**Hand-over after the customer visit: desktop companion robot**

The customer is a consumer brand that sells learning toys and has them made under contract. They want a wheeled desktop companion robot with a screen for a face. It drives about a child's desk, looks up at whoever sits there, listens, talks and runs simple teaching programs. Volume is 20,000 a year.

What they need:

- **Size:** no more than 185 mm wide and, in any pose, 165 mm high. It has to fit under a monitor and in their shelf box.
- **Mass:** 800 g at most, because children carry it in one hand.
- **Face:** a colour screen of at least 95 mm diagonal, with camera and microphones. It must look level across the desk and at least 50° up, and the head should rise and sink to show mood.
- **Driving:** at least 0.2 m/s on a desk top. It must stop before the desk's edge, forwards and backwards.
- **Running time:** 2.5 hours at 6 W average.
- **Charging:** from an ordinary USB-C cable, 5 V 2 A. Plug bodies go up to 12.4 × 6.5 mm.
- **Rough hands:** a child will lean on the head's top edge with 50 N, and will force the head round by hand. Neither may break it or strip a drive.
- **Safety:** sold as a toy, so the battery may be reached only with a tool, and long hair must not wind into the wheels.
- **Place of use:** indoors and dry.
- **Repair:** the brand's service desk has screwdrivers and a blade. It wants to change the battery and the complete head.

Cost aim: 55 US dollars ex works, without packing. They pay for tooling separately, but they will compare our piece price with two other makers.

Processes and suppliers are ours to choose.

**Design reasoning**

The hard part is the head. A screen of 95 mm or more makes it nearly as big as the body, it has to move on two axes, and a child will lean on it. I settle where it hangs first.

**Where the head hangs**

A 4.3 inch panel is 104.7 × 60.5 mm. With a frame round it, and camera and microphones above it, the head becomes 115 × 86 mm. On a post above the body it is too tall: a drum between 90 mm wheels has its top 87.5 mm above the desk, and 87.5 + 86 = 173.5 mm against 165 allowed. So the head hangs in front of the drum and swings up.

A fork with an arm at each side would be stiffest. The outer face of one arm lies 96 mm from the middle, so two arms make 192 mm against 185. One arm gives 96 + 69.4 = 165.4 mm. I take one arm, on the right, cranked inward beside the wheel, with 58.5 mm from the axle to the neck.

The arm turns on the wheels' own axis, so its clearance to the wheel never changes. It swings from 28° to 103° above straight ahead, and the head tilts 7° down and 33° up from a face that leans back 24° with the arm at 48°.

For the base, a self-balancing pair of wheels would keep its motors working all the time and fall over when switched off. Two wheels and two ball casters stand by themselves. The front ball is 36 mm ahead of the axle; the rear one, 29 mm behind, hangs 1 mm clear and catches the robot when the arm goes back.

**An arm through a turning wheel**

The right wheel must turn round something fixed and hollow. Each side frame therefore has a spigot of 20 mm, and the wheel hub runs on it behind a circlip. In driving, a wheel carries about 3 N, so greased acetal on nylon, as moulded, with 0.25 mm of play, is enough. Four ball bearings would only add cost.

Inside the right spigot two 10 × 15 × 4 bearings, 21.3 mm apart, carry the arm's hollow shaft. At worst the 50 N acts at the far end of the head's straight top edge, 43 mm past the middle and 106.8 mm inboard of the outer bearing, so the inner one takes 50 × 106.8 / 21.3 = 251 N. Shaft bending is 5340 N mm / 74.6 mm³ = 72 MPa, easy for steel with a 7 mm bore, and the leads pass through that bore.

Zinc frames would hold bearing seats well. The pair contains about 30 cm³, though, and zinc would add some 160 g to an estimated 700 g, past the limit. I use PA6-GF30 and bore both bearing seats in one chucking, because such thin bearing rings take the shape of their seats.

**Torques, and hands that fight them**

- *Wheels:* a 50:1 gearmotor and 15:60 teeth give 0.05 N m rated. Two wheels push 2 × 0.05 / 0.045 = 2.2 N; rolling at 5% of the weight needs 0.34 N. At 55 rpm the robot makes 0.26 m/s.
- *Arm:* the head, about 116 g at 58.5 mm, asks 0.07 N m. A 0.3 N m servo through 18:36 teeth gives 0.6.
- *Tilt:* the head's middle is 10 mm off its axis, so 0.01 N m, against a 0.16 N m flat servo.

A hand gives far more than any of these, so each head axis has a clutch and, past its range, hard stops. In the arm, a spring presses the loose gear's face against three teeth on a zinc hub. At full lift, 34.9 N × 8.8 mm × tan(42° + 8.5°) = 0.37 N m, with friction of 0.15. That lies between the head's weight and the servo's limit. The teeth are 120° apart and the arm has 83° between stops, so it can find only one seat. For the tilt, two springy acetal pawls ride out of slots in the neck stub near 0.1 N m, an estimate.

At either arm stop the 50 N can act 70 mm from the axle, or 3.5 N m. The stop lugs meet at 12.9 mm radius over about 6.2 mm², which is 44 MPa on the nylon. The zinc neck stub sees 50 × 109.3 / 44 = 124 MPa beside its outer bush, against a yield of about 200.

The tilt is stopped by two lugs on the neck stub, which run in slots in the head shell. Laid right back, the head puts 50 × 53 = 2650 N mm on them. Lugs standing clear of the stub would be only 1.5 mm wide and press the PC-ABS slot ends with 61 MPa, about its yield. So they grow out of the stub's root, and the slots open into the bore. Each lug then bears on 2.6 × 2.2 = 5.7 mm² at 6 mm radius, which makes 2650 / (2 × 6 × 5.7) = 39 MPa.

Two loose arm shells would twist, so they are cemented along a lap all round and on bulkheads at the crank. As a closed box the limb sees 50 × 120 / (2 × 192 × 0.9) = 17 MPa of shear where the lap halves its wall. I still expect some 8 mm of give at the head, and more at its far end, to be tested.

**Seeing the edge**

Sensors aimed by angled holders would need tilted boards or hand-bent leads. I keep lamps and eyes flat on ordinary boards, and a moulded prism turns each beam by 60°. The front pairs look through the dark band at spots 63 mm to each side and about 38 mm ahead of the front ball. The rear pairs look 14 mm behind the rear ball, and the robot backs at half speed. Stopping from 0.26 m/s in 14 mm needs 0.26² / 0.028 = 2.4 m/s², within the tyres' grip. The lamps are pulsed; no difference between on and off counts as a drop. The price is that strong sunlight also stops the robot.

**Making it 20,000 times**

Nearly every plastic piece is injection moulded: PC-ABS for the skin, ABS for inner parts and wheels, acetal and nylon where things rub. Walls are mostly 1.6 to 2 mm, with draft where they need it to leave the mould, and screws form their own threads in cored bosses. The shaft is turned from bar; clutch hub and neck stub are zinc die castings. Motors, servos, bearings, clips, display, camera, speaker and battery are bought.

The pack is two 18650 cells, 7.4 V and 2.5 Ah. Running 2.5 h at 6 W takes 15 of its 18.5 Wh. It lies low in the drum under the tray that carries the base board.

Supply and data leads run from the base board through the arm shaft to a ring board in the arm's hub. Another lead goes on through the arm and the 4.6 mm bore of the neck stub. Travel is limited, so there are no slip rings. The plugs are small enough to pass the bores on their way.

Assembly starts with the lower shell: casters, tray, port board, then both side frames with their drives. The base board follows, then the sensor band and the lid. Battery and door close it from below. Wheels slide on and get their circlips, then the finished arm goes on with its head, and last the ring board and the light ring.

For service, two screws open the battery door. The light ring is prised out at a notch; three screws behind it free the ring board and its plugs. Two more at the arm's end release the head, and its lead draws out of the arm, pulling in a cord for the new one. A damaged arm is replaced whole, since it is cemented.

**Check against the brief**

- Width: met, 165.4 mm.
- Height in any pose: met, about 147 mm at the worst mix of arm and tilt.
- Mass: met on estimate, 700 g; to be weighed.
- Screen: met, 4.3 inch, 109 mm.
- Look: met. The face goes from 3° below level, with the arm down, to well past 50° up. Only the lowered head looks level; raised, it always looks up. The neck rises and sinks by 58.5 × (1 − sin 28°) = 31 mm.
- Speed: 0.26 m/s by calculation; to be tested.
- Edge stop: to be tested, with dark desks and sunlight.
- Running time: met by calculation, with 3.5 Wh to spare.
- USB-C: met for the plug, with a recess of 13.4 × 7.6 mm for the plug body. Charging isn't shown yet: the charger's circuit, which must step 5 V up to the pack's 8.4 V within 2 A, has to be worked out.
- 50 N on the head: not fully shown. The tilt's slot ends see 39 MPa against a yield of about 60, but the three hub screws must hold 50 × 126.3 = 6315 N mm in PC-ABS threads, and their pull-out is still to be worked out. Tipping spares a free-standing robot only part of this load, so before release the head must hold the 50 N in a test, laid right back and loaded at its far end.
- Forced head: the arm's clutch slips by calculation, the tilt's only by estimate, so the force of its pawls must be worked out before release; both to be tested. After a slip of the arm, a sweep from stop to stop must seat the clutch again.
- Battery behind a tool: met, two screws.
- Hair: a lip on each frame reaches into the rim; to be tested.
- Other toy safety: open; small parts and finger gaps at the moving arm and head must be checked against the toy standards of each market.
- Indoors and dry: met; the joints have no special seals.
- Repair: met for the battery, with a screwdriver. The head needs only screwdriver and blade too, but its new lead must be drawn through the closed arm; to be tested.
- Cost: not costed; all pieces and assembly must be priced at 20,000 a year against the 55 US dollars. Plain wheel journals, brushed motors, flat sensor boards and moulded gears serve it.

design.py (build123d, millimetres) builds the pieces and their assembly, and ends with product, the parts list, where each made piece names the folder of its shop programs. Its other words: bodies: what moves as one, the first standing still; joins: how the copies of a body hold; joints: a tree, each at 0 in the pose drawn; holds_by: the pair that keeps a setting, or hand, or load; couples: gears, screws, belts and cables; rolls: how it runs on the floor; springs: their two ends; cables: drawn only; order: each copy with the way it comes from, and how far; show: about six seconds of the product at work; along: threaded on before the wire is fixed; yearly: how many are made in a year; spec: the ratings, loads, sizes and flows of such a product; drives: what moves each axis; tools: tool points with their payload. Part 1 of 3:

FILE: design.py
"""Wheeled desktop companion robot: a drum between two wheels, and a screen head on one cranked arm."""

import functools
from math import acos, atan2, copysign, cos, degrees, radians, sin, sqrt, tan

from build123d import *


# Pieces on the axle have Z along it, measured outward from the middle of the drum.
# Pieces of the drum have their origin on the axle; those of the head on the neck's axis, with Z out of the face.

TYRE_R = 45
ARM_LENGTH, ARM_RISE, FACE_RISE = 58.5, 48, 24
ARM_RANGE, HEAD_RANGE, OVERTRAVEL = (-20, 55), (-7, 33), 4

# Mouldings and their 2 mm screws
WALL, SKIN, RIB = 2, 1.8, 1.2
DRAFT, OUTER_DRAFT = 0.6, 1.5
PILOT, CLEAR, BOSS = 1.6, 2.3, 4.5

# Drum
DRUM_R, DRUM_END = 42.5, 42.5
ROOM_R, FRAME_IN = DRUM_R - WALL, DRUM_END - WALL
BAND_LOW, BAND_TOP, TONGUE_ANGLES = -2, 30, (-7, 52)
LOW_TONGUE_HALF = 21.5  # the edge sensors look out beside it
PORT_X, PORT_Z, PORT_D = 10.6, 1.5, 4.6
LUG_R, LUG_X = 35.8, 36
LUG_ANGLES, CLASP_ANGLES = (-20, 200), (55, 150)  # degrees up from straight ahead
CHIN_HALF, CHIN_FRONT, CHIN_FLOOR, CHIN_BLEND = 36.2, -33.6, -38.7, 2.5
POCKET_HALF, POCKET_BACK = 15.5, -25.5  # takes the bumper
USB_W, USB_H, PLUG_W, PLUG_H, USB_MOUTH = 9.4, 3.8, 13.4, 7.6, 41.4  # for a USB Type-C receptacle and its plug
POWER_X, POWER_W, POWER_H, POWER_BACK = 17, 7, 3.2, 39.2
REAR_TONGUES = ((2 - LUG_X, -USB_W), (POWER_X + POWER_W, LUG_X - 2))

# Bumper and casters
BUMPER_HALF, BUMPER_FRONT, BUMPER_LOW, BUMPER_TOP, BUMPER_CORNER = 36.5, -36.5, -38.9, -27.1, 3
BLOCK_HALF, NOSE_HALF, NOSE_FRONT, NOSE_TOP, BLOCK_SHOULDER = 10.6, 7.5, -45.5, -31.7, -40
BUMPER_SCREWS = [(x, -29) for x in (-12.5, 12.5)]
BALL_D, CASTER_RING_D, CASTER_D, CASTER_TOP, CLAW_ANGLE = 12, 17.5, 15, 7, 10
FINGER_W, FINGER_IN, FINGER_OUT, FINGER_BARB = 4.4, 6.9, 8, 0.7  # the cup's catch
FRONT_CASTER = (0, -36, BALL_D / 2 - TYRE_R)
REAR_CASTER = (0, 29, BALL_D / 2 + 1 - TYRE_R)
CASTER_SEAT, RING_LOW, CLAW_LOW = 0.1, -2.7, -4.3  # from the ball's centre
BALL_ROOM = [(0, CLAW_LOW - 1), (3.9, CLAW_LOW - 1), (BALL_D / 2 + 0.2, -1.7, 5), (BALL_D / 2 + 0.2, CASTER_TOP + 1), (0, CASTER_TOP + 1)]

# Battery, tray and speaker
PACK_L, PACK_W, PACK_H, PACK_Z = 68, 37.4, 18.8, -27.8
DOOR_L, DOOR_W, DOOR_GAP, DOOR_EAR_W, DOOR_SEAT = 69, 38, 0.15, 7.4, -38.9
DOOR_SCREWS = [(x, 0) for x in (-37.2, 37.2)]
TRAY_Z, TRAY_T, TRAY_SKIRT, EAR_Z = -16.7, 1.6, 17.2, -22
TRAY_SCREWS = [(x, y) for x in (-13, 13) for y in (-22, 22)]
PAD_SIZE, PAD_T = (40, 16, 2), 2.5
SPEAKER_L, SPEAKER_W, SPEAKER_T, SPEAKER_SEAT = 24, 15, 4, 38
GASKET_T, GASKET_GAP, GASKET_SIZE, GASKET_HOLE = 1.5, 1.05, (SPEAKER_L, SPEAKER_W, 2), (SPEAKER_L - 6, SPEAKER_W - 6, 1)
CHAMBER_FLOOR, CHAMBER_EAR, LEAD_WAY_X = 29.8, 34, 8
SPEAKER_SCREWS = [(x, 0) for x in (-17.5, 17.5)]

# Boards: outlines as (x, y, corner radius) and screw holes
THIN_BOARD, BASE_BOARD_T = 1, 1.6
BASE_BOARD_L, BASE_BOARD_W, BASE_BOARD_Z = 76, 48, 21
BASE_BOARD_TOP = BASE_BOARD_Z + BASE_BOARD_T
BASE_HOLES = [(x, y) for x in (-20, 20) for y in (-11.2, 11.2)]
BASE_SCREWS, LID_SCREWS = BASE_HOLES[::3], BASE_HOLES[1:3]  # the lid's come up from the battery's bay, through the board
BASE_SOCKETS = {  # (x of the socket, side: -1 front, 1 rear)
    "arm servo": (-23, -1), "range": (-4, -1), "link": (7, -1), "arm supply": (14.5, -1), "speaker": (23, -1),
    "right edge": (-32.5, 1), "right motor": (-23, 1), "port": (-9, 1), "left motor": (6, 1), "battery": (20, 1), "left edge": (32.5, 1),
}
BATTERY_BOARD_L, BATTERY_BOARD_W, BATTERY_BOARD_X, BATTERY_BOARD_Z = 18, 14, 26, -1
BATTERY_SCREWS, PACK_SOCKET_X, PIGTAIL_X = [(-6, -4), (-6, 4)], 4.5, -0.9
XH_PITCH, PIGTAIL_PITCH = 2.5, 4.6  # JST XH; the pigtail's solder holes
PORT_BOARD_Y, PORT_BOARD_Z = 34, -2.6
PORT_BOARD = [(-21.5, -5, 1), (21.5, -5, 1), (21.5, 4.8, 1), (7, 4.8, 0.6), (7, 6.2, 0.6), (-21.5, 6.2, 1)]
PORT_SCREWS, PORT_SOCKET = [(-10.5, -0.5), (10.5, -0.5)], (-17.3, 0.6)
RANGE_BOARD_L, RANGE_BOARD_W, RANGE_BOARD_Y, RANGE_BOARD_Z = 70, 12, -32.3, 4.5
RANGE_SCREWS = [(-15.4, 1.5), (15.4, 1.5)]
EDGE_BOARD = [(-6, -3.6, 1), (6, -3.6, 1), (6, 3.4, 1), (3.4, 10.2, 1), (-3.4, 10.2, 1), (-6, 3.4, 1)]
EDGE_SCREW, EDGE_PEGS, WING_BOSS_END = (0, 7), [(-5.7, 7), (5.7, 7)], -5.6
HEAD_BOARD = [(-12, -16, 2), (32, -16, 2), (32, 45, 2), (8, 45, 1), (8, 39, 1), (-8, 39, 1), (-8, 45, 1), (-23, 45, 2), (-23, 25, 1), (-12, 25, 1)]
HEAD_BOARD_Z, HEAD_BOARD_SCREWS = 0.4, [(-8.5, -2), (28, -12), (28, 41), (-12.5, 38.5)]
HEAD_SOCKETS = {"supply": (-23, 28.6), "link": (-23, 34.6), "servo": (-12, -11), "display": (6, -16), "camera": (0, 39)}
RADIO_PLACE, RING_BOARD_R = (19, 14.5), 15.3
RING_SOCKETS = {"supply": (-5, -3.6), "link": (-5, 3), "head supply": (4.6, -3.2), "head link": (4.6, 2.8)}

# Edge sensors: each lamp and each eye has a prism in a black cell of its own.
# The front pairs look through the band at spots 63 to each side and 38 ahead of the front ball; the robot stops in 14.
# The rear pairs look at spots 56 to each side and 14 behind the rear ball; it backs at half speed, and stops in 4.
OPTIC_L, OPTIC_W, OPTIC_ROOM = 4.5, 2.2, 2.2  # room for a 1206 part with a lens, 1.85 high, and its lands
PRISM_W, PRISM_L, PRISM_SEAT, BEAM_W, BEAM_ANGLE = 4.2, 5, -3, 2.4, 60
CELL_PLAY, CELL_REACH, CELL_DEPTH = 0.3, 6.5, 7.6
FRONT_EYE_X, FRONT_LAMP_X, FRONT_CELL_Z, FRONT_SPLAY = 23.5, 30.5, 6.5, 35
REAR_CELL_X, REAR_CELL_Y, EYE_SPACING, REAR_SPLAY = 27, 26.5, 6, 60
WINDOW_W, WINDOW_REACH = 3.2, (7.5, 12)  # of the inboard and the outboard beam
TUBE_D, TUBE_BORE, TUBE_END = PORT_D - 0.4, 2.2, DRUM_R - 0.8

# Side frames
FRAME_R, FRAME_RIM, LIP_R, LIP_END = ROOM_R - 0.1, 41.4, 39, 45
SPIGOT_R, SPIGOT_END, SPIGOT_BORE_R, CAP_LEDGE = 10, 65.8, 6.8, 58.3
ARM_BEARING = (10, 15, 4)  # 6700
ARM_BEARINGS_Z = (FRAME_IN, SPIGOT_END - ARM_BEARING[2])
ARM_SEAT_D, SEAT_STOCK = ARM_BEARING[1] - 0.06, 0.25  # thin rings need truer seats than a mould gives, so both are bored in one chucking
WHEEL_SHOULDER, WHEEL_PLAY, END_FLOAT = 45, 0.25, 0.1  # the greased acetal hub runs on the spigot as moulded
WHEEL_CLIP, WHEEL_CLIP_Z, WHEEL_GROOVE_W = (19, 2.6, 1.2), 63.25, 1.3  # DIN 471 for 20: groove, width, thickness

# Wheel drive
WHEEL_MODULE, PINION_TEETH, HUB_TEETH, PINION_SHIFT, BACKLASH = 0.6, 15, 60, 0.3, 0.08
MOTOR_OFFSET = WHEEL_MODULE * (PINION_TEETH + HUB_TEETH) / 2
MOTOR_SHAFT_D, MOTOR_FLAT, MOTOR_SHAFT_L, MOTOR_HOLES = 3, 1, 10, (-4.5, 4.5)  # N20 gearmotor's face
MOTOR_L, ENCODER_T, MOTOR_FLAT_START = 24, 1.2, 2
PINION_Z, PINION_W, PINION_HUB_D, PINION_PRESS = 44.6, 5.5, 5, 0.08
PINION_ROOM_D, PINION_ROOM_Z = PINION_HUB_D + 0.5, DRUM_END - 1
HUB_R, HUB_SLEEVE_R, HUB_FLANGE_R, HUB_FLANGE_Z, WEB_Z = 15.5, 12.2, 25, 53, 55
WHEEL_SCREW_R, WHEEL_SCREW_ANGLES, DOWEL_ANGLE = 21.5, (30, 150, 270), 90

# Wheel
RIM_IN, TYRE_IN, TYRE_OUT, RIM_FLANGE_R = 43.1, 44.3, 66.7, 43
SEAT_R, BARREL_R, SHOULDER_R, TYRE_STRETCH = 41.3, 39.6, 42.8, 0.4
WEAVES, TREAD_PHASE = 5, -4
HALF_WEAVE = 180 / WEAVES
GROOVE_PITCH, GROOVE_W, GROOVE_DEPTH = 1.2, 0.5, 0.35
BUNDLE, BUNDLE_SHIFT, GROOVES_A_SIDE, WEAVE_ANGLE = 4, 5, 9, 50
COVER_R, COVER_HOLE_R, COVER_TOP, COVER_EDGE = 42.2, 16, 69.4, 68.2
COVER_RING_R, RIBS_IN_R, RIBS_OUT_R, COVER_RIBS, PANEL_ANGLE = 39.3, 29.5, 37.5, 5, 52
CAP_R, CAP_RECESS_R, CAP_FLOOR, CAP_T = 15.5, 11, 67.3, 1.6

# Arm drive
ARM_MODULE, SERVO_TEETH, ARM_TEETH = 0.8, 18, 36
ARM_CENTRES, SERVO_OUTPUT = ARM_MODULE * (SERVO_TEETH + ARM_TEETH) / 2, 6.5
SERVO_X = sqrt(ARM_CENTRES**2 - SERVO_OUTPUT**2)
SERVO_ANGLE = degrees(atan2(SERVO_OUTPUT, SERVO_X))
SERVO_L, SERVO_W, SERVO_HOLES, SERVO_TABS_Z, SERVO_TOP, SPLINE_D, SPLINE_END = 28.5, 13, (-17.5, 17.5), 22, 29, 4.8, 33
GEAR_IN, GEAR_OUT, CLUTCH_R, STOP_HALF = 31, 37, 10.5, 12
DETENTS, DETENT_H, DETENT_FLANK = 3, 1, 42  # flanks rise from the face; the next seat lies beyond the arm's stops
CLUTCH_BACK, SLEEVE_D, SLEEVE_END = FRAME_IN - 0.6, 12.5, 33.5
SPRING_D, SPRING_WIRE, SPRING_COILS, SPRING_L, SPRING_FREE, SPRING_SEAT = 13.4, 1.2, 3, 9.5, 17.4, 32
SHIM_T, ARM_CLIP = 0.5, (9.6, 1.8, 1)  # DIN 471 for 10
SHIM_Z = SPRING_SEAT - SPRING_L - SHIM_T
SHAFT_D, SHAFT_BORE, SHAFT_FLATS, SHAFT_IN, SHAFT_OUT = 10, 7, 8.8, 18.5, 80
SHAFT_SEAT_D = SHAFT_D - 0.01
SHOULDER_D, COLLAR_D, COLLAR_IN, COLLAR_END, FLATS_END = 11.6, 14, SPIGOT_END + 0.6, 68, FRAME_IN - 0.2
KEY_FLATS, KEY_END = 10.5, 75.6
NUT_Z, THREAD_PITCH, RELIEF_D, RELIEF_W = 76, 0.75, 8.9, 1.1  # M10 x 0.75
NUT_WASHER = (10.5, 18, 0.8)  # DIN 137 A

# Arm
HUB_BOSS_R, HUB_BOSS_IN, HUB_BOSS_OUT = 15.5, 66.6, 83.3
PUCK_R, PUCK_IN, PUCK_SEAM, PUCK_OUT = 23, 82.5, 88, 96
LIMB_HALF, LIMB_IN, LIMB_SEAM, LIMB_OUT, LIMB_TIP, LIMB_CORNER = 11, 71.7, 77.8, 83, 9, 8
PUCK_EDGES, LIMB_EDGES, ARM_BLEND, SEAM_GAP = (3.5, 5), (3, 4), 3, 0.15  # inboard and outboard radii
LAP_H, LAP_PLAY = 1.2, 0.05
BULKHEADS, BULKHEAD_T, BULKHEAD_WAY = [(19, 87), (29.3, 78)], 1, 5  # (x, z of the seam) at each knee of the crank
OUTER_CRANK, INNER_CRANK, SEAM_CRANK, CRANK_TOP = (20, 30), (19, 29), (18.2, 28.4), 92.5
RING_R, DISC_R, BUTTON_R, RING_FLOOR, RING_T = 15.6, 11.6, 6.7, 90, 1.8
HUB_SCREW_R, HUB_SCREW_ANGLES, LEG_ANGLES, LEG_W = 12.8, (90, 210, 330), (30, 150, 270), 4
HUB_FLOOR, RECESS_UNDER, RECESS_HOLE_D, LIMB_PINS = 85, 88.5, 20, [(42, -5.5), (42, 5.5)]
SWITCH_H, SWITCH_TRAVEL, SIDE_SWITCH_T, BUTTON_PLAY = 1.6, 0.2, 1.35, 0.35
NECK_SCREWS, SPOT_D, SPOT_FLOOR = [(1.5, -4.3), (1.5, 4.3)], 5.4, 79.5
NECK_WASHER = (2.2, 5, 0.3)  # ISO 7089 for M2

# Neck
NECK_W, NECK_T, NECK_CORNER, NECK_END = 18, 12, 4.5, 69.5
FLARE_START, FLARE_L, FLARE_SPREAD, FLARE_ANGLES = 62, 4.8, 6, range(0, 76, 15)
NECK_ROOT = (-44, 10.5, 3, 2)  # where the neck runs out in the back: x, half width, height, radius
FLANGE_W, FLANGE_T, FLANGE_CORNER, FLANGE_IN, FLANGE_OUT = 15, 9.2, 3.5, 70, 75.5
STUB_D, STUB_BORE, STUB_END, STUB_STOCK = 8, 4.6, 42.2, 0.25  # the bore passes JST ACH plugs of two and three ways
JOURNAL_D, STUB_ROOT_D, STUB_ROOT_Z, CONE_BLEND, NECK_THREAD, NECK_DRILL = STUB_D - 0.04, 9.2, 66.9, 0.4, 4.3, 4.95
STUB_SLOT, NOTCH_END, WINDOW_END, FLANGE_SLOT_END, MOUTH_R = 3, 45, 50, 72.8, 1.5
BUSH_D, BUSH_L, BUSH_SEAT, BUSH_CHAMFER, HOUSING_END, NECK_ROOM_END = 9.4, 5.85, 55, 0.4, 53.8, 39.5
WAVE_WASHER = (8.2, 9.8, 0.5)
SNAP_WIRE, SNAP_GROOVE_D, SNAP_GROOVE_W = 0.8, 7.2, 0.9  # DIN 7993 A 8
STUB_MIDDLE = (STUB_END + FLANGE_OUT) / 2  # where the two pins that core the bore meet
SNAP_Z = HOUSING_END - WAVE_WASHER[2] - SNAP_WIRE / 2
HEAD_OVERTRAVEL, NECK_LUG_R, NECK_LUG_HALF, NECK_LUG_TIP = 2, (4.2, 7.35), 11, 67.3  # the lugs start inside the stub's root, and their slots open into the bore
TILT_SERVO_TOP, TILT_SERVO_H, TILT_SERVO_Y, TILT_SERVO_T, TILT_SPLINE_D, TILT_SPLINE_L = -29.7, 16.8, (-5, 18.5), 8, 4, 2.7
TILT_SERVO_SCREWS, TILT_LUG_Z = [(TILT_SERVO_TOP + 7.5, y) for y in (-7.8, 21.3)], 1
PAWL_W, PAWL_NOSE, PAWL_BACK, PAWL_FLANK, PAWL_PRELOAD, PAWL_LAP = 5, 3.32, 5.3, 25, 0.15, 2
COUPLER_W, PAWL_CHAMFER = 6.2, 0.5  # the coupler narrows to its ends, which swing between the head's back and the display
TILT_SPLINE_END = TILT_SPLINE_L - TILT_SERVO_TOP
PAWL_ROOT = TILT_SPLINE_END + 1

# Head
HEAD_W, HEAD_H, HEAD_CORNER, HEAD_Y = 115, 86, 14.5, 10
FACE_Z, RIM_Z, HEAD_LIP = 8, 3.5, 1
BACK_Z, BACK_INSET = -6.4, 12
GLASS_T, TAPE_T, TAPE_W = 1, 0.5, 3
LEDGE_Z = FACE_Z - GLASS_T - TAPE_T
BORDER_Z = LEDGE_Z - 1.5  # underside of the frame's cored borders
CAMERA_Y, CAMERA_D, MIC_D = 44.2, 5.8, 1.6
MICS = [(-18.6, 42), (18.6, 42)]
DISPLAY_W, DISPLAY_H, DISPLAY_T, DISPLAY_Y = 104.7, 60.5, 2, 7  # 4.3 inch panel
SPREADER_SIZE, SPREADER_T, SPREADER_Y = (100, 50, 2), 0.2, 10
FRAME_LOW, FRAME_FLOOR, CAMERA_W, BOOT_D = 3.3, 4.7, 6.5, 4.4
HEAD_SCREWS, HEAD_SCREW_SEAT, HEAD_BOSS_Z = [(x, y) for x in (-37, 37) for y in (-15, 35)], -4.4, -3

CUT, CLIP = Mode.SUBTRACT, Mode.INTERSECT
BASE = (Align.CENTER, Align.CENTER, Align.MIN)


def lean(height, angle=DRAFT):
    """How far a drafted wall leans over its height."""
    return abs(height) * tan(radians(angle))


def polar(radius, angle):
    return radius * cos(radians(angle)), radius * sin(radians(angle))


def level(z, toward=1):
    return Plane((0, 0, z), x_dir=(1, 0, 0), z_dir=(0, 0, 1 if toward > 0 else -1))


def outline(corners, plane=Plane.XY):
    """A sketch through corners (x, y) or (x, y, radius)."""
    with BuildSketch(plane) as shape:
        with BuildLine():
            Polyline(*[c[:2] for c in corners], close=True)
        make_face()
        for x, y, radius in (c for c in corners if len(c) > 2):
            fillet(shape.vertices().sort_by_distance((x, y, 0))[0], radius)
    return shape.sketch


def turn(corners, mode=Mode.ADD, at=Location(), arc=360):
    """Revolves an outline of (radius, z) about Z."""
    with BuildPart() as ring:
        revolve(outline(corners, Plane.XZ), Axis.Z, arc)
    add(ring.part.moved(at), mode=mode)


def peg(places, d, root, tip, mode=Mode.ADD, draft=DRAFT, at=Location()):
    """Round bosses or holes along Z, d across at the tip and drafted from the root."""
    r, way = d / 2, level(root, tip - root)
    height = abs(tip - root)
    one = Solid.make_cone(r + lean(height, draft), r, height, way) if draft else Solid.make_cylinder(r, height, way)
    add([one.moved(at * Pos(x, y)) for x, y in places], mode=mode)


def hole(places, d, mouth, floor, at=Location()):
    peg(places, d, mouth, floor, CUT, 0, at)


def pilot(places, mouth, floor, at=Location()):
    """Cored holes in which the screws form their threads."""
    peg(places, PILOT - lean(floor - mouth), mouth, floor, CUT, at=at)


def pad(places, length, width, corner, root, tip, mode=Mode.ADD, draft=DRAFT, at=Location()):
    """Blocks, ribs or pockets along Z, length by width at the tip and drafted from the root."""
    more = lean(tip - root, draft)
    with BuildPart() as one:
        with BuildSketch(level(root, tip - root)):
            if corner:
                RectangleRounded(length + 2 * more, width + 2 * more, corner + more)
            else:
                Rectangle(length + 2 * more, width + 2 * more)
        extrude(amount=abs(tip - root), taper=draft)
    add([one.part.moved(at * Pos(x, y)) for x, y in places], mode=mode)


def prism(corners, x0, x1, mode=Mode.ADD):
    """Extrudes an outline of (y, z) along X."""
    extrude(outline(corners, Plane.YZ.offset(x0)), x1 - x0, dir=(1, 0, 0), mode=mode)


def roller(radius, half):
    return Solid.make_cylinder(radius, 2 * half, Plane.YZ.offset(-half))


def flatted(d, flats, z):
    """A circle with two flats that face along Y."""
    with BuildSketch(Plane.XY.offset(z)) as shape:
        Circle(d / 2)
        Rectangle(d + 1, flats, mode=CLIP)
    return shape.sketch


def gear(module, teeth, z, shift=0):
    """Involute teeth of 20 degrees, one of them on +X."""
    pitch_r, pressure = module * teeth / 2, radians(20)
    base_r, tip_r, root_r = pitch_r * cos(pressure), pitch_r + module * (1 + shift), pitch_r - module * (1.25 - shift)
    involute = lambda r: degrees(tan(acos(min(base_r / r, 1))) - acos(min(base_r / r, 1)))
    thickness = module * (radians(90) + 2 * shift * tan(pressure)) - BACKLASH
    half = lambda r: degrees(thickness / 2 / pitch_r) + involute(pitch_r) - involute(r)
    low_r = max(base_r, root_r)
    radii, step = (low_r, (low_r + tip_r) / 2, tip_r), 360 / teeth
    with BuildSketch(Plane.XY.offset(z)) as wheel:
        with BuildLine():
            for middle in (k * step for k in range(teeth)):
                for side in (-1, 1):
                    ThreePointArc(*[polar(r, middle + side * half(r)) for r in radii])
                    if root_r < low_r:
                        Line(*[polar(r, middle + side * half(low_r)) for r in (root_r, low_r)])
                Line(*[polar(tip_r, middle + side * half(tip_r)) for side in (-1, 1)])
                Line(polar(root_r, middle + half(low_r)), polar(root_r, middle + step - half(low_r)))
        make_face()
    return wheel.sketch


ORIGIN = [(0, 0)]
RIGHT_END = Plane((0, 0, 0), x_dir=(0, -1, 0), z_dir=(-1, 0, 0)).location
LEFT_END = Plane((0, 0, 0), x_dir=(0, 1, 0), z_dir=(1, 0, 0)).location
AHEAD = Plane.XZ.location
NECK_ON_ARM = Pos(ARM_LENGTH, 0) * Rot(0, 0, FACE_RISE - ARM_RISE)
NECK_IN_HEAD = Plane((0, 0, 0), x_dir=(0, 0, 1), z_dir=(-1, 0, 0)).location
OVER = Rot(0, 180, 0)
MID_TILT = sum(HEAD_RANGE) / 2
RANGE_FACE = AHEAD * Pos(0, RANGE_BOARD_Z, -RANGE_BOARD_Y)
RANGE_PORTS = [(x, PORT_Z - RANGE_BOARD_Z) for x in (-PORT_X, PORT_X)]
FRONT_CELLS = [RANGE_FACE * Pos(side * x, FRONT_CELL_Z - RANGE_BOARD_Z) * Rot(0, 0, side * FRONT_SPLAY) * OVER for side in (-1, 1) for x in (FRONT_EYE_X, FRONT_LAMP_X)]
EDGE_BOARDS = [Pos(side * REAR_CELL_X, REAR_CELL_Y, EAR_Z + TRAY_T) * Rot(0, 0, side * (180 - REAR_SPLAY)) for side in (-1, 1)]
REAR_CELLS = [board * Pos(inboard * side * EYE_SPACING / 2, 0) for side, board in zip((-1, 1), EDGE_BOARDS) for inboard in (1, -1)]
BATTERY_POSTS = [(BATTERY_BOARD_X + x, y) for x, y in BATTERY_SCREWS]
WHEEL_SCREWS = [polar(WHEEL_SCREW_R, a) for a in WHEEL_SCREW_ANGLES]
HUB_SCREWS = [polar(HUB_SCREW_R, a) for a in HUB_SCREW_ANGLES]
FRAME_SCREWS = [polar(LUG_R, a) for a in LUG_ANGLES]


# Drum


def drum_room():
    """The drum's inside, which opens a little toward both ends."""
    flare = ROOM_R + lean(DRUM_END - LUG_X)
    half = [(flare, DRUM_END + 1), (flare, DRUM_END), (ROOM_R, LUG_X)]
    turn([(0, DRUM_END + 1), *half, *[(r, -z) for r, z in half[::-1]], (0, -DRUM_END - 1)], CUT, LEFT_END)


def end_lugs():
    """Ribs at each end of the lower shell, with bosses that face the side frame."""
    for ahead, z in FRAME_SCREWS:
        out = -copysign(1, ahead)
        for end, side in ((RIGHT_END, 1), (LEFT_END, -1)):
            with BuildPart() as rib:
                pad([(-side * (LUG_X - 0.5), -ahead + out * 7)], 1.6, 20, 0, -DRUM_R, z + 3)
                add(roller(DRUM_R - 1, LUG_X), mode=CLIP)
            add(rib.part)
            peg([(side * ahead, z)], BOSS, LUG_X - 0.5, FRAME_IN, at=end)
            pilot([(side * ahead, z)], FRAME_IN, LUG_X - 2, end)


def rear_openings(mode=CUT):
    """Socket and button lie on the seam between the shells."""
    depth = DRUM_R + 1 - USB_MOUTH
    pad(ORIGIN, USB_W, USB_H, 0.6, -ROOM_R + 1, -DRUM_R, mode, 0, AHEAD)
    pad([(POWER_X, 0)], POWER_W + 0.4, POWER_H + 0.4, 1.5, -ROOM_R + 1, -DRUM_R - 1, mode, 0, AHEAD)
    for side in (-1, 1):
        pad([(0, USB_MOUTH + depth / 2 + 0.18)], PLUG_W, depth, 0, 0, side * PLUG_H / 2, mode, 1)


def caster_socket(caster, toward):
    """Takes the cup's sleeve; its catch passes through the roof, ahead (-1) or behind (1)."""
    x, y, z = caster
    peg([(x, y)], CASTER_D + 0.2, z - 1, z + CASTER_TOP, CUT)
    pad([(x, y + toward * (FINGER_OUT - 0.9))], FINGER_W + 0.5, 2.1, 0, z - 1, z + CASTER_TOP + SKIN + 0.5, CUT)


def chin(inset):
    """The housing behind the bumper, or the room in it."""
    floor, top = CHIN_FLOOR + inset, -24
    more = lean(top - floor, 1)
    with BuildPart() as block:
        pad([(0, (CHIN_FRONT - 15 + more + inset) / 2)], 2 * (CHIN_HALF - inset), -15 - CHIN_FRONT - more - inset, 0, top, floor, draft=1)
        fillet(block.edges().filter_by(Axis.Y).group_by(Axis.Z)[0], BUMPER_CORNER - inset)
    return block.part


def drum_skin():
    with BuildPart() as skin:
        add(roller(DRUM_R, DRUM_END))
        add(chin(0))
        fillet(skin.edges(Select.NEW), CHIN_BLEND)
    return skin.part


def drum_wall():
    add(drum_skin())
    drum_room()
    add(chin(SKIN), mode=CUT)


def door_ears(gap, mode):
    pad([(x - copysign(1.5, x), y) for x, y in DOOR_SCREWS], 9 + 2 * gap, DOOR_EAR_W + 2 * gap, 0, -DRUM_R - 0.5, DOOR_SEAT, mode)


def beam_ways(mode):
    """A window for each of the rear edge sensors' beams."""
    back = (BEAM_W + CELL_PLAY) / 2
    for cell, reach in zip(REAR_CELLS, WINDOW_REACH * 2):
        pad([(0, (back - reach) / 2)], WINDOW_W, back + reach, 0.6, -18, 0, mode, at=cell)


def make_lower_shell():
    rear_x, rear_y, rear_z = REAR_CASTER
    roof = rear_z + CASTER_TOP + SKIN
    with BuildPart() as fittings:
        pad(DOOR_SCREWS, 5.8, DOOR_EAR_W + 3.6, 0, -DRUM_R, DOOR_SEAT + SKIN)
        peg(DOOR_SCREWS, BOSS, DOOR_SEAT, DOOR_SEAT + 8)
        peg(TRAY_SCREWS, BOSS, CHIN_FLOOR, EAR_Z)
        peg([(x, PORT_BOARD_Y + y) for x, y in PORT_SCREWS], BOSS - 0.5, -30, PORT_BOARD_Z)
        pad([(x, PORT_BOARD_Y + 4) for x, y in PORT_SCREWS], RIB, 8, 0, -26, PORT_BOARD_Z - 1)
        pad([(0, POCKET_BACK - 3)], 2 * (POCKET_HALF + SKIN), 6 + 2 * SKIN, 1, CHIN_FLOOR, BUMPER_TOP + SKIN)
        peg([(rear_x, rear_y)], CASTER_D + 2 * SKIN - 0.4, rear_z, roof)
        pad([(rear_x, rear_y - FINGER_OUT)], FINGER_W + 3.6, 4, 0, rear_z, roof)
        add(roller(DRUM_R - 1, FRAME_IN).fuse(chin(1)), mode=CLIP)
    with BuildPart() as foot:
        peg([(rear_x, rear_y)], CASTER_D + 2 * SKIN, -17, rear_z + CASTER_SEAT, draft=1)
        drum_room()
    with BuildPart() as shell:
        drum_wall()
        add(foot.part)
        prism([(-50, BAND_LOW), (0, BAND_LOW), (0, 0), (50, 0), (50, 50), (-50, 50)], -50, 50, CUT)
        for ends in REAR_TONGUES:
            prism([(ROOM_R, 0), (ROOM_R + 0.98, 0), (ROOM_R + 0.96, 1.5), (ROOM_R + 0.02, 1.5)], *ends)
        add(fittings.part)
        end_lugs()
        rear_openings()
        pad([(0, POCKET_BACK - 6)], 2 * POCKET_HALF, 12, 1, CHIN_FLOOR - 1, BUMPER_TOP, CUT)
        caster_socket(REAR_CASTER, -1)
        peg([(rear_x, rear_y)], CASTER_D, -15, roof, CUT)
        pad(ORIGIN, DOOR_L + 2 * DOOR_GAP, DOOR_W + 2 * DOOR_GAP, 1, EAR_Z, -DRUM_R - 0.5, CUT)  # battery's bay
        door_ears(DOOR_GAP, CUT)
        hole(BUMPER_SCREWS, CLEAR, BUMPER_TOP - 1, BUMPER_TOP + SKIN)
        pilot(DOOR_SCREWS, DOOR_SEAT, DOOR_SEAT + 8)
        pilot(TRAY_SCREWS, EAR_Z, EAR_Z - 8)
        pilot([(x, PORT_BOARD_Y + y) for x, y in PORT_SCREWS], PORT_BOARD_Z, PORT_BOARD_Z - 6.5)
        beam_ways(CUT)
    return shell.part


def make_battery_door():
    with BuildPart() as fittings:
        pad([(x, 0) for x in (-24, 0, 24)], RIB, PACK_W - 5, 0, -DRUM_R, PACK_Z - 6)
        pad([(0, PACK_Z)], PACK_W, PACK_H, PACK_H / 2 - 0.01, -PACK_L / 2, PACK_L / 2, CUT, 0, LEFT_END)
        add(roller(DRUM_R - 1, DRUM_END), mode=CLIP)
        door_ears(0, Mode.ADD)
        add(roller(DRUM_R, DRUM_END), mode=CLIP)
    with BuildPart() as door:
        drum_wall()
        pad(ORIGIN, DOOR_L, DOOR_W, 1, -DRUM_R - 1, PACK_Z, CLIP, 0)
        add(fittings.part)
        peg(DOOR_SCREWS, 4.2, -DRUM_R - 0.5, DOOR_SEAT - TRAY_T, CUT, 1)
        hole(DOOR_SCREWS, CLEAR, -DRUM_R, DOOR_SEAT)
    return door.part


def make_edge_prism():
    """Turns one beam 60 degrees toward -Y by total reflection; the origin lies on the board's face."""
    back = BEAM_W / 2
    tip = (-back, PRISM_SEAT - BEAM_W / tan(radians(BEAM_ANGLE / 2)))
    front = Vector(tip) + Vector(polar(BEAM_W, 180 - BEAM_ANGLE))
    with BuildPart() as guide:
        pad(ORIGIN, PRISM_W, PRISM_L, 0.5, -OPTIC_ROOM, PRISM_SEAT)
        prism([(back, PRISM_SEAT), tip, (front.X, front.Y), (front.X - 0.05, PRISM_SEAT)], -BEAM_W / 2, BEAM_W / 2)
        peg([(0, side * (PRISM_L / 2 - 0.7)) for side in (-1, 1)], 1.1, -OPTIC_ROOM, -0.1, draft=2)
    return guide.part


CELL_W, CELL_BACK = PRISM_W + CELL_PLAY + 2 * RIB, (PRISM_L + CELL_PLAY) / 2 + RIB


def cell_walls(cells):
    for cell in cells:
        pad([(0, (CELL_BACK - CELL_REACH) / 2)], CELL_W, CELL_BACK + CELL_REACH, 0.6, -TRAY_T, -CELL_DEPTH, at=cell)


def cell_rooms(cells):
    """The prism's seat, and the channel by which its beam leaves."""
    way = BEAM_W + CELL_PLAY
    for cell in cells:
        pad(ORIGIN, PRISM_W + CELL_PLAY, PRISM_L + CELL_PLAY, 0.5, 0, PRISM_SEAT, CUT, at=cell)
        pad([(0, (way - CELL_REACH - 1) / 2 - way / 4)], way, way / 2 + CELL_REACH + 1, 0, -CELL_DEPTH - 1, PRISM_SEAT, CUT, at=cell)
        pad([(0, -CELL_BACK - 2)], way - 0.1, 4, 0, PRISM_SEAT, -TRAY_T, CUT, at=cell)


def make_light_shield():
    """Opaque: it parts every lamp on the range board from every eye, and its two tubes show in the band's ports."""
    tube_end = TUBE_END + RANGE_BOARD_Y
    with BuildPart() as shield:
        pad(ORIGIN, RANGE_BOARD_L + 6.4, RANGE_BOARD_W + 3.2, 1, 0, TRAY_T, at=RANGE_FACE)
        cell_walls(FRONT_CELLS)
        add(roller(ROOM_R - 0.15, FRAME_IN), mode=CLIP)
        cell_rooms(FRONT_CELLS)
        for port in (RANGE_FACE * Pos(x, y) * Rot(0, 0, 90) for x, y in RANGE_PORTS):
            pad(ORIGIN, OPTIC_L + 2 * RIB, OPTIC_W + 2 * RIB, 1, TRAY_T, OPTIC_ROOM + RIB, at=port)
            peg(ORIGIN, TUBE_D, OPTIC_ROOM + RIB, tube_end, at=port)
            pad(ORIGIN, OPTIC_L, OPTIC_W, 0.3, 0, OPTIC_ROOM, CUT, at=port)
            peg(ORIGIN, TUBE_BORE - 0.1, tube_end, OPTIC_ROOM, CUT, at=port)
            peg(ORIGIN, TUBE_BORE, tube_end, tube_end - 0.5, CUT, 45, port)
        hole(RANGE_SCREWS, CLEAR, 0, TRAY_T, RANGE_FACE)
    return shield.part


def make_upper_shell():
    clasp = (  # a lip and a rib that take the side frame's rim between them
        [(ROOM_R + 0.5, FRAME_RIM + 0.1), (LIP_R + 0.3, FRAME_RIM + 0.18), (LIP_R + 0.3, DRUM_END), (ROOM_R + 0.2, DRUM_END)],
        [(ROOM_R + 0.5, FRAME_IN - 0.1), (LIP_R, FRAME_IN - 0.2), (LIP_R, FRAME_IN - 1.2), (ROOM_R + 0.5, FRAME_IN - 1.3)],
    )
    half, (start, end) = [(ROOM_R, DRUM_END), (ROOM_R + 0.3, DRUM_END), (DRUM_R, DRUM_END - 0.15)], CLASP_ANGLES
    with BuildPart() as fittings:
        pad(ORIGIN, SPEAKER_L, SPEAKER_W, 2, DRUM_R, SPEAKER_SEAT)
        pad(ORIGIN, SPEAKER_L - 4, SPEAKER_W - 4, 1, SPEAKER_SEAT - 1, DRUM_R + 1, CUT)
        peg(SPEAKER_SCREWS, BOSS, DRUM_R, CHAMBER_EAR)
        peg(LID_SCREWS, BOSS, DRUM_R, BASE_BOARD_TOP)
        pad([(x + copysign(3.5, x), y) for x, y in LID_SCREWS], 4, RIB, 0, DRUM_R, BASE_BOARD_TOP + 8)
        add(roller(DRUM_R - 1, LUG_X), mode=CLIP)
    with BuildPart() as shell:
        turn(half + [(r, -z) for r, z in half[::-1]], at=LEFT_END)
        for section in clasp:
            turn(section, at=RIGHT_END * Rot(0, 0, start), arc=end - start)
            turn(section, at=LEFT_END * Rot(0, 0, 180 - end), arc=end - start)
        prism([(0, 0), (60, 0), (60, -60), (-60, -60), (-60, BAND_TOP + 0.1), (0, BAND_TOP + 0.1)], -50, 50, CUT)
        for left, right in REAR_TONGUES:  # rebates
            prism([(ROOM_R - 1, -1), (ROOM_R + 1.03, -1), (ROOM_R + 1, 1.7), (ROOM_R - 1, 1.7)], left - 0.2, right + 0.2, CUT)
        rear_openings()
        add(fittings.part)
        pilot(SPEAKER_SCREWS, CHAMBER_EAR, ROOM_R)
        pilot(LID_SCREWS, BASE_BOARD_TOP, BASE_BOARD_TOP + 8)
        pad([(2.8 * k, 0) for k in range(-3, 4)], 1.3, 9, 0.6, SPEAKER_SEAT, DRUM_R + 1, CUT)  # sound slots
    return shell.part


def make_sensor_band():
    wall = ROOM_R + RANGE_BOARD_Y
    with BuildPart() as band:
        add(roller(DRUM_R, DRUM_END))
        add(roller(ROOM_R, DRUM_END), mode=CUT)
        prism([(0, BAND_TOP), (0, BAND_LOW), (-60, BAND_LOW), (-60, BAND_TOP)], -50, 50, CLIP)
        with BuildSketch(Plane.YZ):  # tongues behind the shells and between the side frames
            Circle(ROOM_R + 0.5)
            add(outline([(0, BAND_TOP), (-60, BAND_TOP), (-60, BAND_LOW), (0, BAND_LOW)]), mode=CLIP)
            Circle(ROOM_R - 0.1)
            Circle(ROOM_R - 1.4, mode=CUT)
            add(outline([(0, 0), *[polar(60, 180 - angle) for angle in TONGUE_ANGLES[::-1]]]), mode=CLIP)
            add(outline([(0, BAND_TOP - 4), (-60, BAND_TOP - 5), (-60, BAND_LOW + 4), (0, BAND_LOW + 3)]), mode=CUT)
        extrude(amount=FRAME_IN - 0.15, both=True)
        with BuildPart(mode=CUT):
            add(roller(ROOM_R, DRUM_END))
            pad([(side * (LOW_TONGUE_HALF + 12), 0) for side in (-1, 1)], 24, 16, 0, ROOM_R - 3, DRUM_R, CLIP, 0, AHEAD)
        peg(RANGE_SCREWS, BOSS, wall + 0.5, TRAY_T, at=RANGE_FACE)
        peg(RANGE_PORTS, PORT_D - 0.1, wall + WALL + 1, wall - 2, CUT, at=RANGE_FACE)
        pilot(RANGE_SCREWS, TRAY_T, wall, RANGE_FACE)
    return band.part


def make_bumper():
    caster_y, caster_z = FRONT_CASTER[1:]
    back = CHIN_FRONT - 0.2
    with BuildPart() as block:
        half = [(BLOCK_HALF, back), (BLOCK_HALF, BLOCK_SHOULDER - 0.5, 3), (NOSE_HALF, NOSE_FRONT, 2)]
        extrude(outline([(-x, *rest) for x, *rest in half] + half[::-1], level(BUMPER_LOW)), BUMPER_TOP - BUMPER_LOW + 1, dir=(0, 0, 1), taper=1)
        slope = (BUMPER_TOP - NOSE_TOP) / (BLOCK_SHOULDER - NOSE_FRONT)
        prism([(-30, BUMPER_LOW), (-30, BUMPER_TOP), (BLOCK_SHOULDER, BUMPER_TOP, 3), (NOSE_FRONT - 1, NOSE_TOP - slope), (NOSE_FRONT - 1, BUMPER_LOW)], -20, 20, CLIP)
        crown = [f for f in block.faces() if f.normal_at().Z > 0.3]
        fillet([e for f in crown for e in f.edges() if e.center().Y < back - 1 and (abs(e.center().X) > 1 or e.center().Y < NOSE_FRONT + 1)], 1.2)
    with BuildPart() as bumper:
        thick = back - BUMPER_FRONT
        pad([(0, BUMPER_FRONT + thick / 2)], 2 * BUMPER_HALF - 0.2, thick - 0.2, 0, BUMPER_LOW, BUMPER_TOP)
        fillet(bumper.edges().filter_by(Axis.Y), BUMPER_CORNER)
        fillet(bumper.faces().sort_by(Axis.Y)[0].edges(), 0.7)
        pad([(side * (BLOCK_HALF + 0.2), BUMPER_FRONT - 0.4) for side in (-1, 1)], 0.7, 1.7, 0, BUMPER_TOP + 1, BUMPER_LOW - 1, CUT)  # seams beside the block
        add(block.part)
        pad([(0, (POCKET_BACK + back) / 2 - 0.6)], 2 * POCKET_HALF - 0.2, POCKET_BACK - back + 0.8, 1, BUMPER_LOW, BUMPER_LOW + SKIN)  # floor
        pad([(0, caster_y + 4.7)], CASTER_D + 2 * SKIN - 0.4, 9.8, 4.6, BUMPER_LOW, caster_z + CASTER_TOP + SKIN)
        peg(BUMPER_SCREWS, BOSS, BUMPER_LOW, BUMPER_TOP)
        pilot(BUMPER_SCREWS, BUMPER_TOP, BUMPER_TOP - 8)
        caster_socket(FRONT_CASTER, 1)
        pad([(0, caster_y - 1.5)], 11, 4, 1.5, caster_z + CASTER_TOP - 1, BUMPER_TOP - SKIN, CUT)
    return bumper.part


BARB_Z = CASTER_TOP + SKIN + 0.2


def make_caster_cup():
    """A ring with four claws that keep the ball in, and a catch toward +Y; the origin is the ball's centre."""
    ring, sleeve, top = CASTER_RING_D / 2, CASTER_D / 2, CASTER_TOP - 0.3
    with BuildPart() as catch:
        prism([(FINGER_IN - 0.1, CASTER_SEAT), (FINGER_OUT, CASTER_SEAT), (FINGER_OUT, BARB_Z), (FINGER_OUT + FINGER_BARB, BARB_Z),
               (FINGER_OUT + FINGER_BARB - 0.02, BARB_Z + 0.3), (FINGER_OUT - 0.2, BARB_Z + 1.9), (FINGER_IN + 0.05, BARB_Z + 1.9)], -FINGER_W, FINGER_W)
        pad([(0, FINGER_OUT)], FINGER_W - 0.2, 6, 0, CASTER_SEAT, BARB_Z + 2, CLIP)
    with BuildPart() as cup:
        turn([(0, CLAW_LOW), (5.7, CLAW_LOW), (7.2, RING_LOW), (ring - 0.1, RING_LOW, 0.4), (ring, CASTER_SEAT), (sleeve + lean(top), CASTER_SEAT),
              (sleeve, top - 0.5), (sleeve - 0.3, top), (0, top)])
        turn(BALL_ROOM, CUT)
        pad([(0, sleeve)], FINGER_W + 2, 6, 0, CASTER_TOP, CASTER_SEAT, CUT)
        add(catch.part)
        for angle in (CLAW_ANGLE, CLAW_ANGLE + 90):
            pad(ORIGIN, 20, 2.5, 0, CLAW_LOW - 1, RING_LOW, CUT, 15, Rot(0, 0, angle))
    return cup.part


def make_caster_cap():
    r, crown = BALL_D / 2 + 0.1, BALL_D / 2 + 0.02
    with BuildPart() as cap:
        turn([(0, crown), (1.2, crown), (r - 1, crown - 1.8), (r - 0.3, crown - 1.8), (r, crown - 1.3), (r, CASTER_TOP), (0, CASTER_TOP)])
    return cap.part


def make_battery_tray():
    """Its two wings hold the rear edge sensors."""
    top, waist, skirt = TRAY_Z + TRAY_T, 16.2, TRAY_SKIRT
    with BuildPart() as wings:
        for side, board in zip((-1, 1), EDGE_BOARDS):
            pad([(0, 1.9)], EYE_SPACING + CELL_W + 1.2, 17.2, 1, -TRAY_T, 0, at=board)
            pad([(side * (waist + 1), skirt + TRAY_T + 3.2)], 4, 5, 0, EAR_Z, EAR_Z + TRAY_T)
            peg([EDGE_SCREW], BOSS - 0.3, -TRAY_T, WING_BOSS_END, at=board)
            peg(EDGE_PEGS, 1.6, 0, 1.4, draft=3, at=board)
        cell_walls(REAR_CELLS)
        add(roller(ROOM_R - 0.15, FRAME_IN), mode=CLIP)
        pad([(0, skirt + TRAY_T - 5)], 2 * FRAME_IN, 10, 0, EAR_Z - 1, top, CUT)
        cell_rooms(REAR_CELLS)
        for board in EDGE_BOARDS:
            pilot([EDGE_SCREW], 0, WING_BOSS_END, board)
    with BuildPart() as tray:
        half = [(skirt + TRAY_T + 6, EAR_Z), (skirt + TRAY_T + 6, EAR_Z + TRAY_T), (skirt + TRAY_T, EAR_Z + TRAY_T, 0.4), (skirt + TRAY_T - 0.2, top, 1.5)]
        under = [(skirt - 0.2, TRAY_Z, 0.5), (skirt, EAR_Z)]
        across = lambda corners: [(-y, *rest) for y, *rest in corners[::-1]]
        prism(half + across(half) + across(under) + under, -waist, waist)
        pad(ORIGIN, 2 * waist - 0.4, 60, 0, EAR_Z - 1, top + 1, CLIP)
        add(wings.part)
        pad(ORIGIN, 47, 27.8, 2, TRAY_Z, top)
        peg(BATTERY_POSTS, BOSS, top, BATTERY_BOARD_Z)
        peg(BASE_SCREWS, BOSS + 0.1, top, BASE_BOARD_Z)
        peg(LID_SCREWS, 6.5, TRAY_Z, BASE_BOARD_Z)
        pad([(x, 0) for x, y in BASE_SCREWS], RIB, 19, 0, top, top + 5)
        peg(LID_SCREWS, 4.2, TRAY_Z, BASE_BOARD_Z - TRAY_T, CUT)
        hole(LID_SCREWS, CLEAR, TRAY_Z, BASE_BOARD_Z)
        peg(BASE_SCREWS, 2.3, TRAY_Z, BASE_BOARD_Z - 10, CUT)
        pilot(BASE_SCREWS, BASE_BOARD_Z, BASE_BOARD_Z - 8)
        peg(BATTERY_POSTS, 2.2, TRAY_Z, BATTERY_BOARD_Z - 9.5, CUT)
        pilot(BATTERY_POSTS, BATTERY_BOARD_Z, BATTERY_BOARD_Z - 7.5)
        hole(TRAY_SCREWS, CLEAR, EAR_Z, EAR_Z + TRAY_T)
    return tray.part


def make_battery_pad():
    with BuildPart() as foam:
        with BuildSketch():
            RectangleRounded(*PAD_SIZE)
        extrude(amount=PAD_T)
    return foam.part


def make_speaker_gasket():
    with BuildPart() as foam:
        with BuildSketch():
            RectangleRounded(*GASKET_SIZE)
            RectangleRounded(*GASKET_HOLE, mode=CUT)
        extrude(amount=GASKET_T)
    return foam.part


SPEAKER_Z = SPEAKER_SEAT - GASKET_GAP - SPEAKER_T

def make_speaker_chamber():
    wall, rim = 1.4, SPEAKER_SEAT - 1
    with BuildPart() as chamber:
        pad(ORIGIN, SPEAKER_L + 0.3 + 2 * wall, SPEAKER_W + 0.3 + 2 * wall, 3.4, CHAMBER_EAR, CHAMBER_FLOOR, draft=1)
        pad(ORIGIN, SPEAKER_L + 0.3 + 2 * wall, SPEAKER_W + 0.3 + 2 * wall, 3.4, CHAMBER_EAR, rim)
        pad(ORIGIN, 2 * SPEAKER_SCREWS[1][0] + 6, 6, 2.9, CHAMBER_EAR, CHAMBER_EAR - WALL)
        pad(ORIGIN, SPEAKER_L + 0.3, SPEAKER_W + 0.3, 2, rim, SPEAKER_Z, CUT)
        pad(ORIGIN, SPEAKER_L - 2, SPEAKER_W - 2, 1, SPEAKER_Z, CHAMBER_FLOOR + wall, CUT)
        hole(SPEAKER_SCREWS, CLEAR, CHAMBER_EAR, CHAMBER_FLOOR)
        pad([(LEAD_WAY_X, -SPEAKER_W / 2)], 1.8, 6, 0, rim + 1, CHAMBER_FLOOR + wall + 0.2, CUT, 1)  # way for the lead, which a drop of sealant closes
    return chamber.part


def make_power_button():
    flange = ROOM_R - BUTTON_PLAY - POWER_BACK
    with BuildPart() as button:
        pad(ORIGIN, POWER_W, POWER_H - 0.1, 1.3, flange, DRUM_R + 0.5 - POWER_BACK, draft=1)
        fillet(button.edges().group_by(Axis.Z)[-1], 0.4)
        pad(ORIGIN, POWER_W + 2, POWER_H + 1.8, 1.5, 0, flange)
    return button.part


# Side frames and wheels


def spigot_r(z):
    """The drafted journal on which a wheel runs."""
    return SPIGOT_R + lean(WHEEL_CLIP_Z - z)


def side_frame(side, bore):
    """The plate and its spigot, with that outline of the bore from the outer end in."""
    motor_x, lip, groove, groove_end = -side * MOTOR_OFFSET, lean(LIP_END - DRUM_END, 1), WHEEL_CLIP[0] / 2, WHEEL_CLIP_Z + WHEEL_GROOVE_W
    start, end = CLASP_ANGLES if side > 0 else [180 - angle for angle in CLASP_ANGLES[::-1]]
    with BuildPart() as frame:
        turn([
            (FRAME_R - 0.3, FRAME_IN), (FRAME_R, FRAME_IN + 0.3), (FRAME_R, DRUM_END),
            (LIP_R, DRUM_END), (LIP_R - lip, LIP_END), (LIP_R - 1.1, LIP_END), (LIP_R - 1.1 - lip, DRUM_END),
            (SPIGOT_R + 1.5, DRUM_END, 0.6), (SPIGOT_R + 1.4, WHEEL_SHOULDER), (spigot_r(WHEEL_SHOULDER), WHEEL_SHOULDER),
            (SPIGOT_R, WHEEL_CLIP_Z), (groove, WHEEL_CLIP_Z), (groove, groove_end), (SPIGOT_R, groove_end), (SPIGOT_R, SPIGOT_END - 0.4),
            (SPIGOT_R - 0.4, SPIGOT_END), *bore,
        ])
        turn([(LIP_R, DRUM_END), (LIP_R + 0.02, FRAME_RIM), (DRUM_R, FRAME_RIM), (DRUM_R, DRUM_END)], CUT, Rot(0, 0, start - 3), end - start + 6)
        for angle in (45, 90, 135, 225, 270, 315):
            pad([(24.6, 0)], 27.4, RIB + 0.2, 0, DRUM_END, LIP_END - 0.7, at=Rot(0, 0, angle))
        hole(FRAME_SCREWS, CLEAR, FRAME_IN, DRUM_END)
        hole([(motor_x, 0)], 4.1, FRAME_IN, DRUM_END)
        hole([(motor_x, 0)], PINION_ROOM_D, PINION_ROOM_Z, DRUM_END)
        hole([(motor_x, y) for y in MOTOR_HOLES], 1.8, FRAME_IN, DRUM_END)
    return frame.part


def arm_seats(stock):
    """The seats of the arm's two bearings with their lead-ins, less that stock."""
    r = ARM_SEAT_D / 2
    for mouth, floor in ((FRAME_IN, FRAME_IN + ARM_BEARING[2]), (SPIGOT_END, ARM_BEARINGS_Z[1])):
        turn([(0, mouth), (r + 0.4, mouth), (r - stock, mouth + copysign(0.4 + stock, floor - mouth)), (r - stock, floor), (0, floor)], CUT)


def make_left_frame():
    r = SPIGOT_BORE_R
    return side_frame(-1, [(r + 0.6, SPIGOT_END), (r + 0.08, SPIGOT_END - 0.6), (r, CAP_LEDGE), (r + 0.8, CAP_LEDGE), (r + 1, FRAME_IN)])


def right_frame_moulding():
    posts = [(SERVO_X, y) for y in SERVO_HOLES]
    low, high = (ARM_RISE + end for end in ARM_RANGE)
    guard = ARM_MODULE * (SERVO_TEETH / 2 + 1) + 1
    with BuildPart() as fence:  # keeps leads out of the servo's pinion
        turn([(guard, FRAME_IN), (guard + 0.12, SERVO_TOP), (guard + 1.1, SERVO_TOP), (guard + 1.22, FRAME_IN)], at=Rot(0, 0, 180))
        pad([(guard, -0.5)], 16, 13, 0, FRAME_IN, SERVO_TOP, CLIP)
    with BuildPart() as frame:
        add(side_frame(1, [(SPIGOT_BORE_R, SPIGOT_END), (SPIGOT_BORE_R + lean(SPIGOT_END - FRAME_IN), FRAME_IN)]))
        peg(posts, BOSS + 0.2, FRAME_IN, SERVO_TABS_Z)
        for x, y in posts:
            pad([(x + 4, y)], 6, RIB, 0, FRAME_IN, SERVO_TABS_Z + 3)
        pilot(posts, SERVO_TABS_Z, SERVO_TABS_Z + 7.5)
        peg(posts, 2, LIP_END, SERVO_TABS_Z + 9.5, CUT)
        for start in (low - OVERTRAVEL - 3 * STOP_HALF, high + OVERTRAVEL + STOP_HALF):  # the arm's stops
            turn([(CLUTCH_R + 1, FRAME_IN), (CLUTCH_R + 1.1, GEAR_OUT + 0.6), (CLUTCH_R + 3.9, GEAR_OUT + 0.6), (CLUTCH_R + 4, FRAME_IN)], at=Rot(0, 0, start), arc=2 * STOP_HALF)
        add(fence.part.moved(Pos(SERVO_X, SERVO_OUTPUT)))
        arm_seats(SEAT_STOCK)
    return frame.part


def make_right_frame():
    with BuildPart() as frame:
        add(right_frame_moulding())
        arm_seats(0)
    return frame.part


def pinion_bore(z, play=0):
    """The motor's shaft with its flat."""
    with BuildSketch(Plane.XY.offset(z)) as shape:
        Circle(MOTOR_SHAFT_D / 2 + play)
        with Locations((MOTOR_FLAT + play, 0)):
            Rectangle(2, 4, align=(Align.MIN, Align.CENTER), mode=CUT)
    return shape.sketch


def make_wheel_pinion():
    """Pressed on until its hub meets the end of the shaft's flat; z = 0 is the motor's face."""
    start, teeth, r = MOTOR_FLAT_START, PINION_Z - FRAME_IN, (MOTOR_SHAFT_D - PINION_PRESS) / 2
    with BuildPart() as pinion:
        extrude(gear(WHEEL_MODULE, PINION_TEETH, teeth, PINION_SHIFT), PINION_W)
        peg(ORIGIN, PINION_HUB_D, teeth, start)
        extrude(pinion_bore(start, -PINION_PRESS / 2), teeth + PINION_W - start, mode=CUT)
        turn([(0, start), (r + 0.3, start), (r, start + 0.4), (0, start + 0.4)], CUT, Rot(0, 0, 55), 250)  # lead-in
    return pinion.part


HUB_START, HUB_END = WHEEL_SHOULDER + END_FLOAT, WHEEL_CLIP_Z - END_FLOAT


def make_wheel_hub():
    bore = lambda z: spigot_r(z) + WHEEL_PLAY / 2
    start, end, sleeve, pilot_end = HUB_START, HUB_END, HUB_SLEEVE_R, WEB_Z + WALL + 0.6
    with BuildPart() as hub:
        extrude(gear(WHEEL_MODULE, HUB_TEETH, start + 0.1, -PINION_SHIFT), HUB_FLANGE_Z - start - 0.1)
        peg(ORIGIN, 2 * HUB_R - 1, start, HUB_FLANGE_Z, CUT)
        turn([
            (bore(start) + 0.4, start), (sleeve, start), (sleeve + 0.1, HUB_FLANGE_Z), (HUB_FLANGE_R, HUB_FLANGE_Z), (HUB_FLANGE_R, WEB_Z), (HUB_R, WEB_Z),
            (HUB_R - 0.03, pilot_end - 0.4), (HUB_R - 0.4, pilot_end), (HUB_R - 1.5, pilot_end), (HUB_R - 1.6, WEB_Z), (sleeve + 0.1, WEB_Z), (sleeve, end),
            (bore(end), end), (bore(start + 0.4), start + 0.4),
        ])
        peg([polar(WHEEL_SCREW_R, DOWEL_ANGLE)], 2.8, WEB_Z, WEB_Z + 2.5, draft=2)
        hole(WHEEL_SCREWS, CLEAR, HUB_FLANGE_Z, WEB_Z)
    return hub.part


def tyre_key(angle, mode):
    """A rib on the rim, or its groove in the tyre."""
    turn([(SEAT_R - 0.5, TYRE_IN), (SEAT_R + 0.7, TYRE_IN), (SEAT_R + 0.5, TYRE_OUT - 4), (SEAT_R - 0.5, TYRE_OUT - 2)], mode, Rot(0, 0, angle - 1.5), 3)


def make_rim():
    web_out, flare = WEB_Z + WALL, lean(TYRE_OUT - WEB_Z)
    with BuildPart() as rim:
        turn([
            (BARREL_R + flare, RIM_IN), (RIM_FLANGE_R, RIM_IN, 0.4), (RIM_FLANGE_R, TYRE_IN), (SEAT_R + 0.2, TYRE_IN),
            (SEAT_R - 0.15, TYRE_OUT - 0.5), (SEAT_R - 0.5, TYRE_OUT), (BARREL_R + flare, TYRE_OUT), (BARREL_R, web_out, 0.6),
            (HUB_R + 0.15, web_out), (HUB_R + 0.15, WEB_Z + 0.4), (HUB_R + 0.55, WEB_Z), (BARREL_R, WEB_Z, 0.6),
        ])
        for k in range(2 * WEAVES):
            tyre_key(TREAD_PHASE + HALF_WEAVE * (k + 0.5), Mode.ADD)
        for angle in range(0, 360, 60):  # spokes
            pad([(29, 0)], 22, RIB, 0, web_out, web_out + 5, at=Rot(0, 0, angle))
        hole(WHEEL_SCREWS, CLEAR, WEB_Z, web_out)
        hole([polar(WHEEL_SCREW_R, DOWEL_ANGLE)], 3.1, WEB_Z, web_out)
    return rim.part


def tyre_section(sunk=0):
    middle = (TYRE_IN + TYRE_OUT) / 2
    with BuildSketch(Plane.XZ) as section:
        with BuildLine():
            ThreePointArc((SHOULDER_R - sunk, TYRE_IN), (TYRE_R - sunk, middle), (SHOULDER_R - sunk, TYRE_OUT))
            Polyline((SHOULDER_R - sunk, TYRE_OUT), (SEAT_R - TYRE_STRETCH, TYRE_OUT), (SEAT_R - TYRE_STRETCH, TYRE_IN), (SHOULDER_R - sunk, TYRE_IN))
        make_face()
    return section.sketch
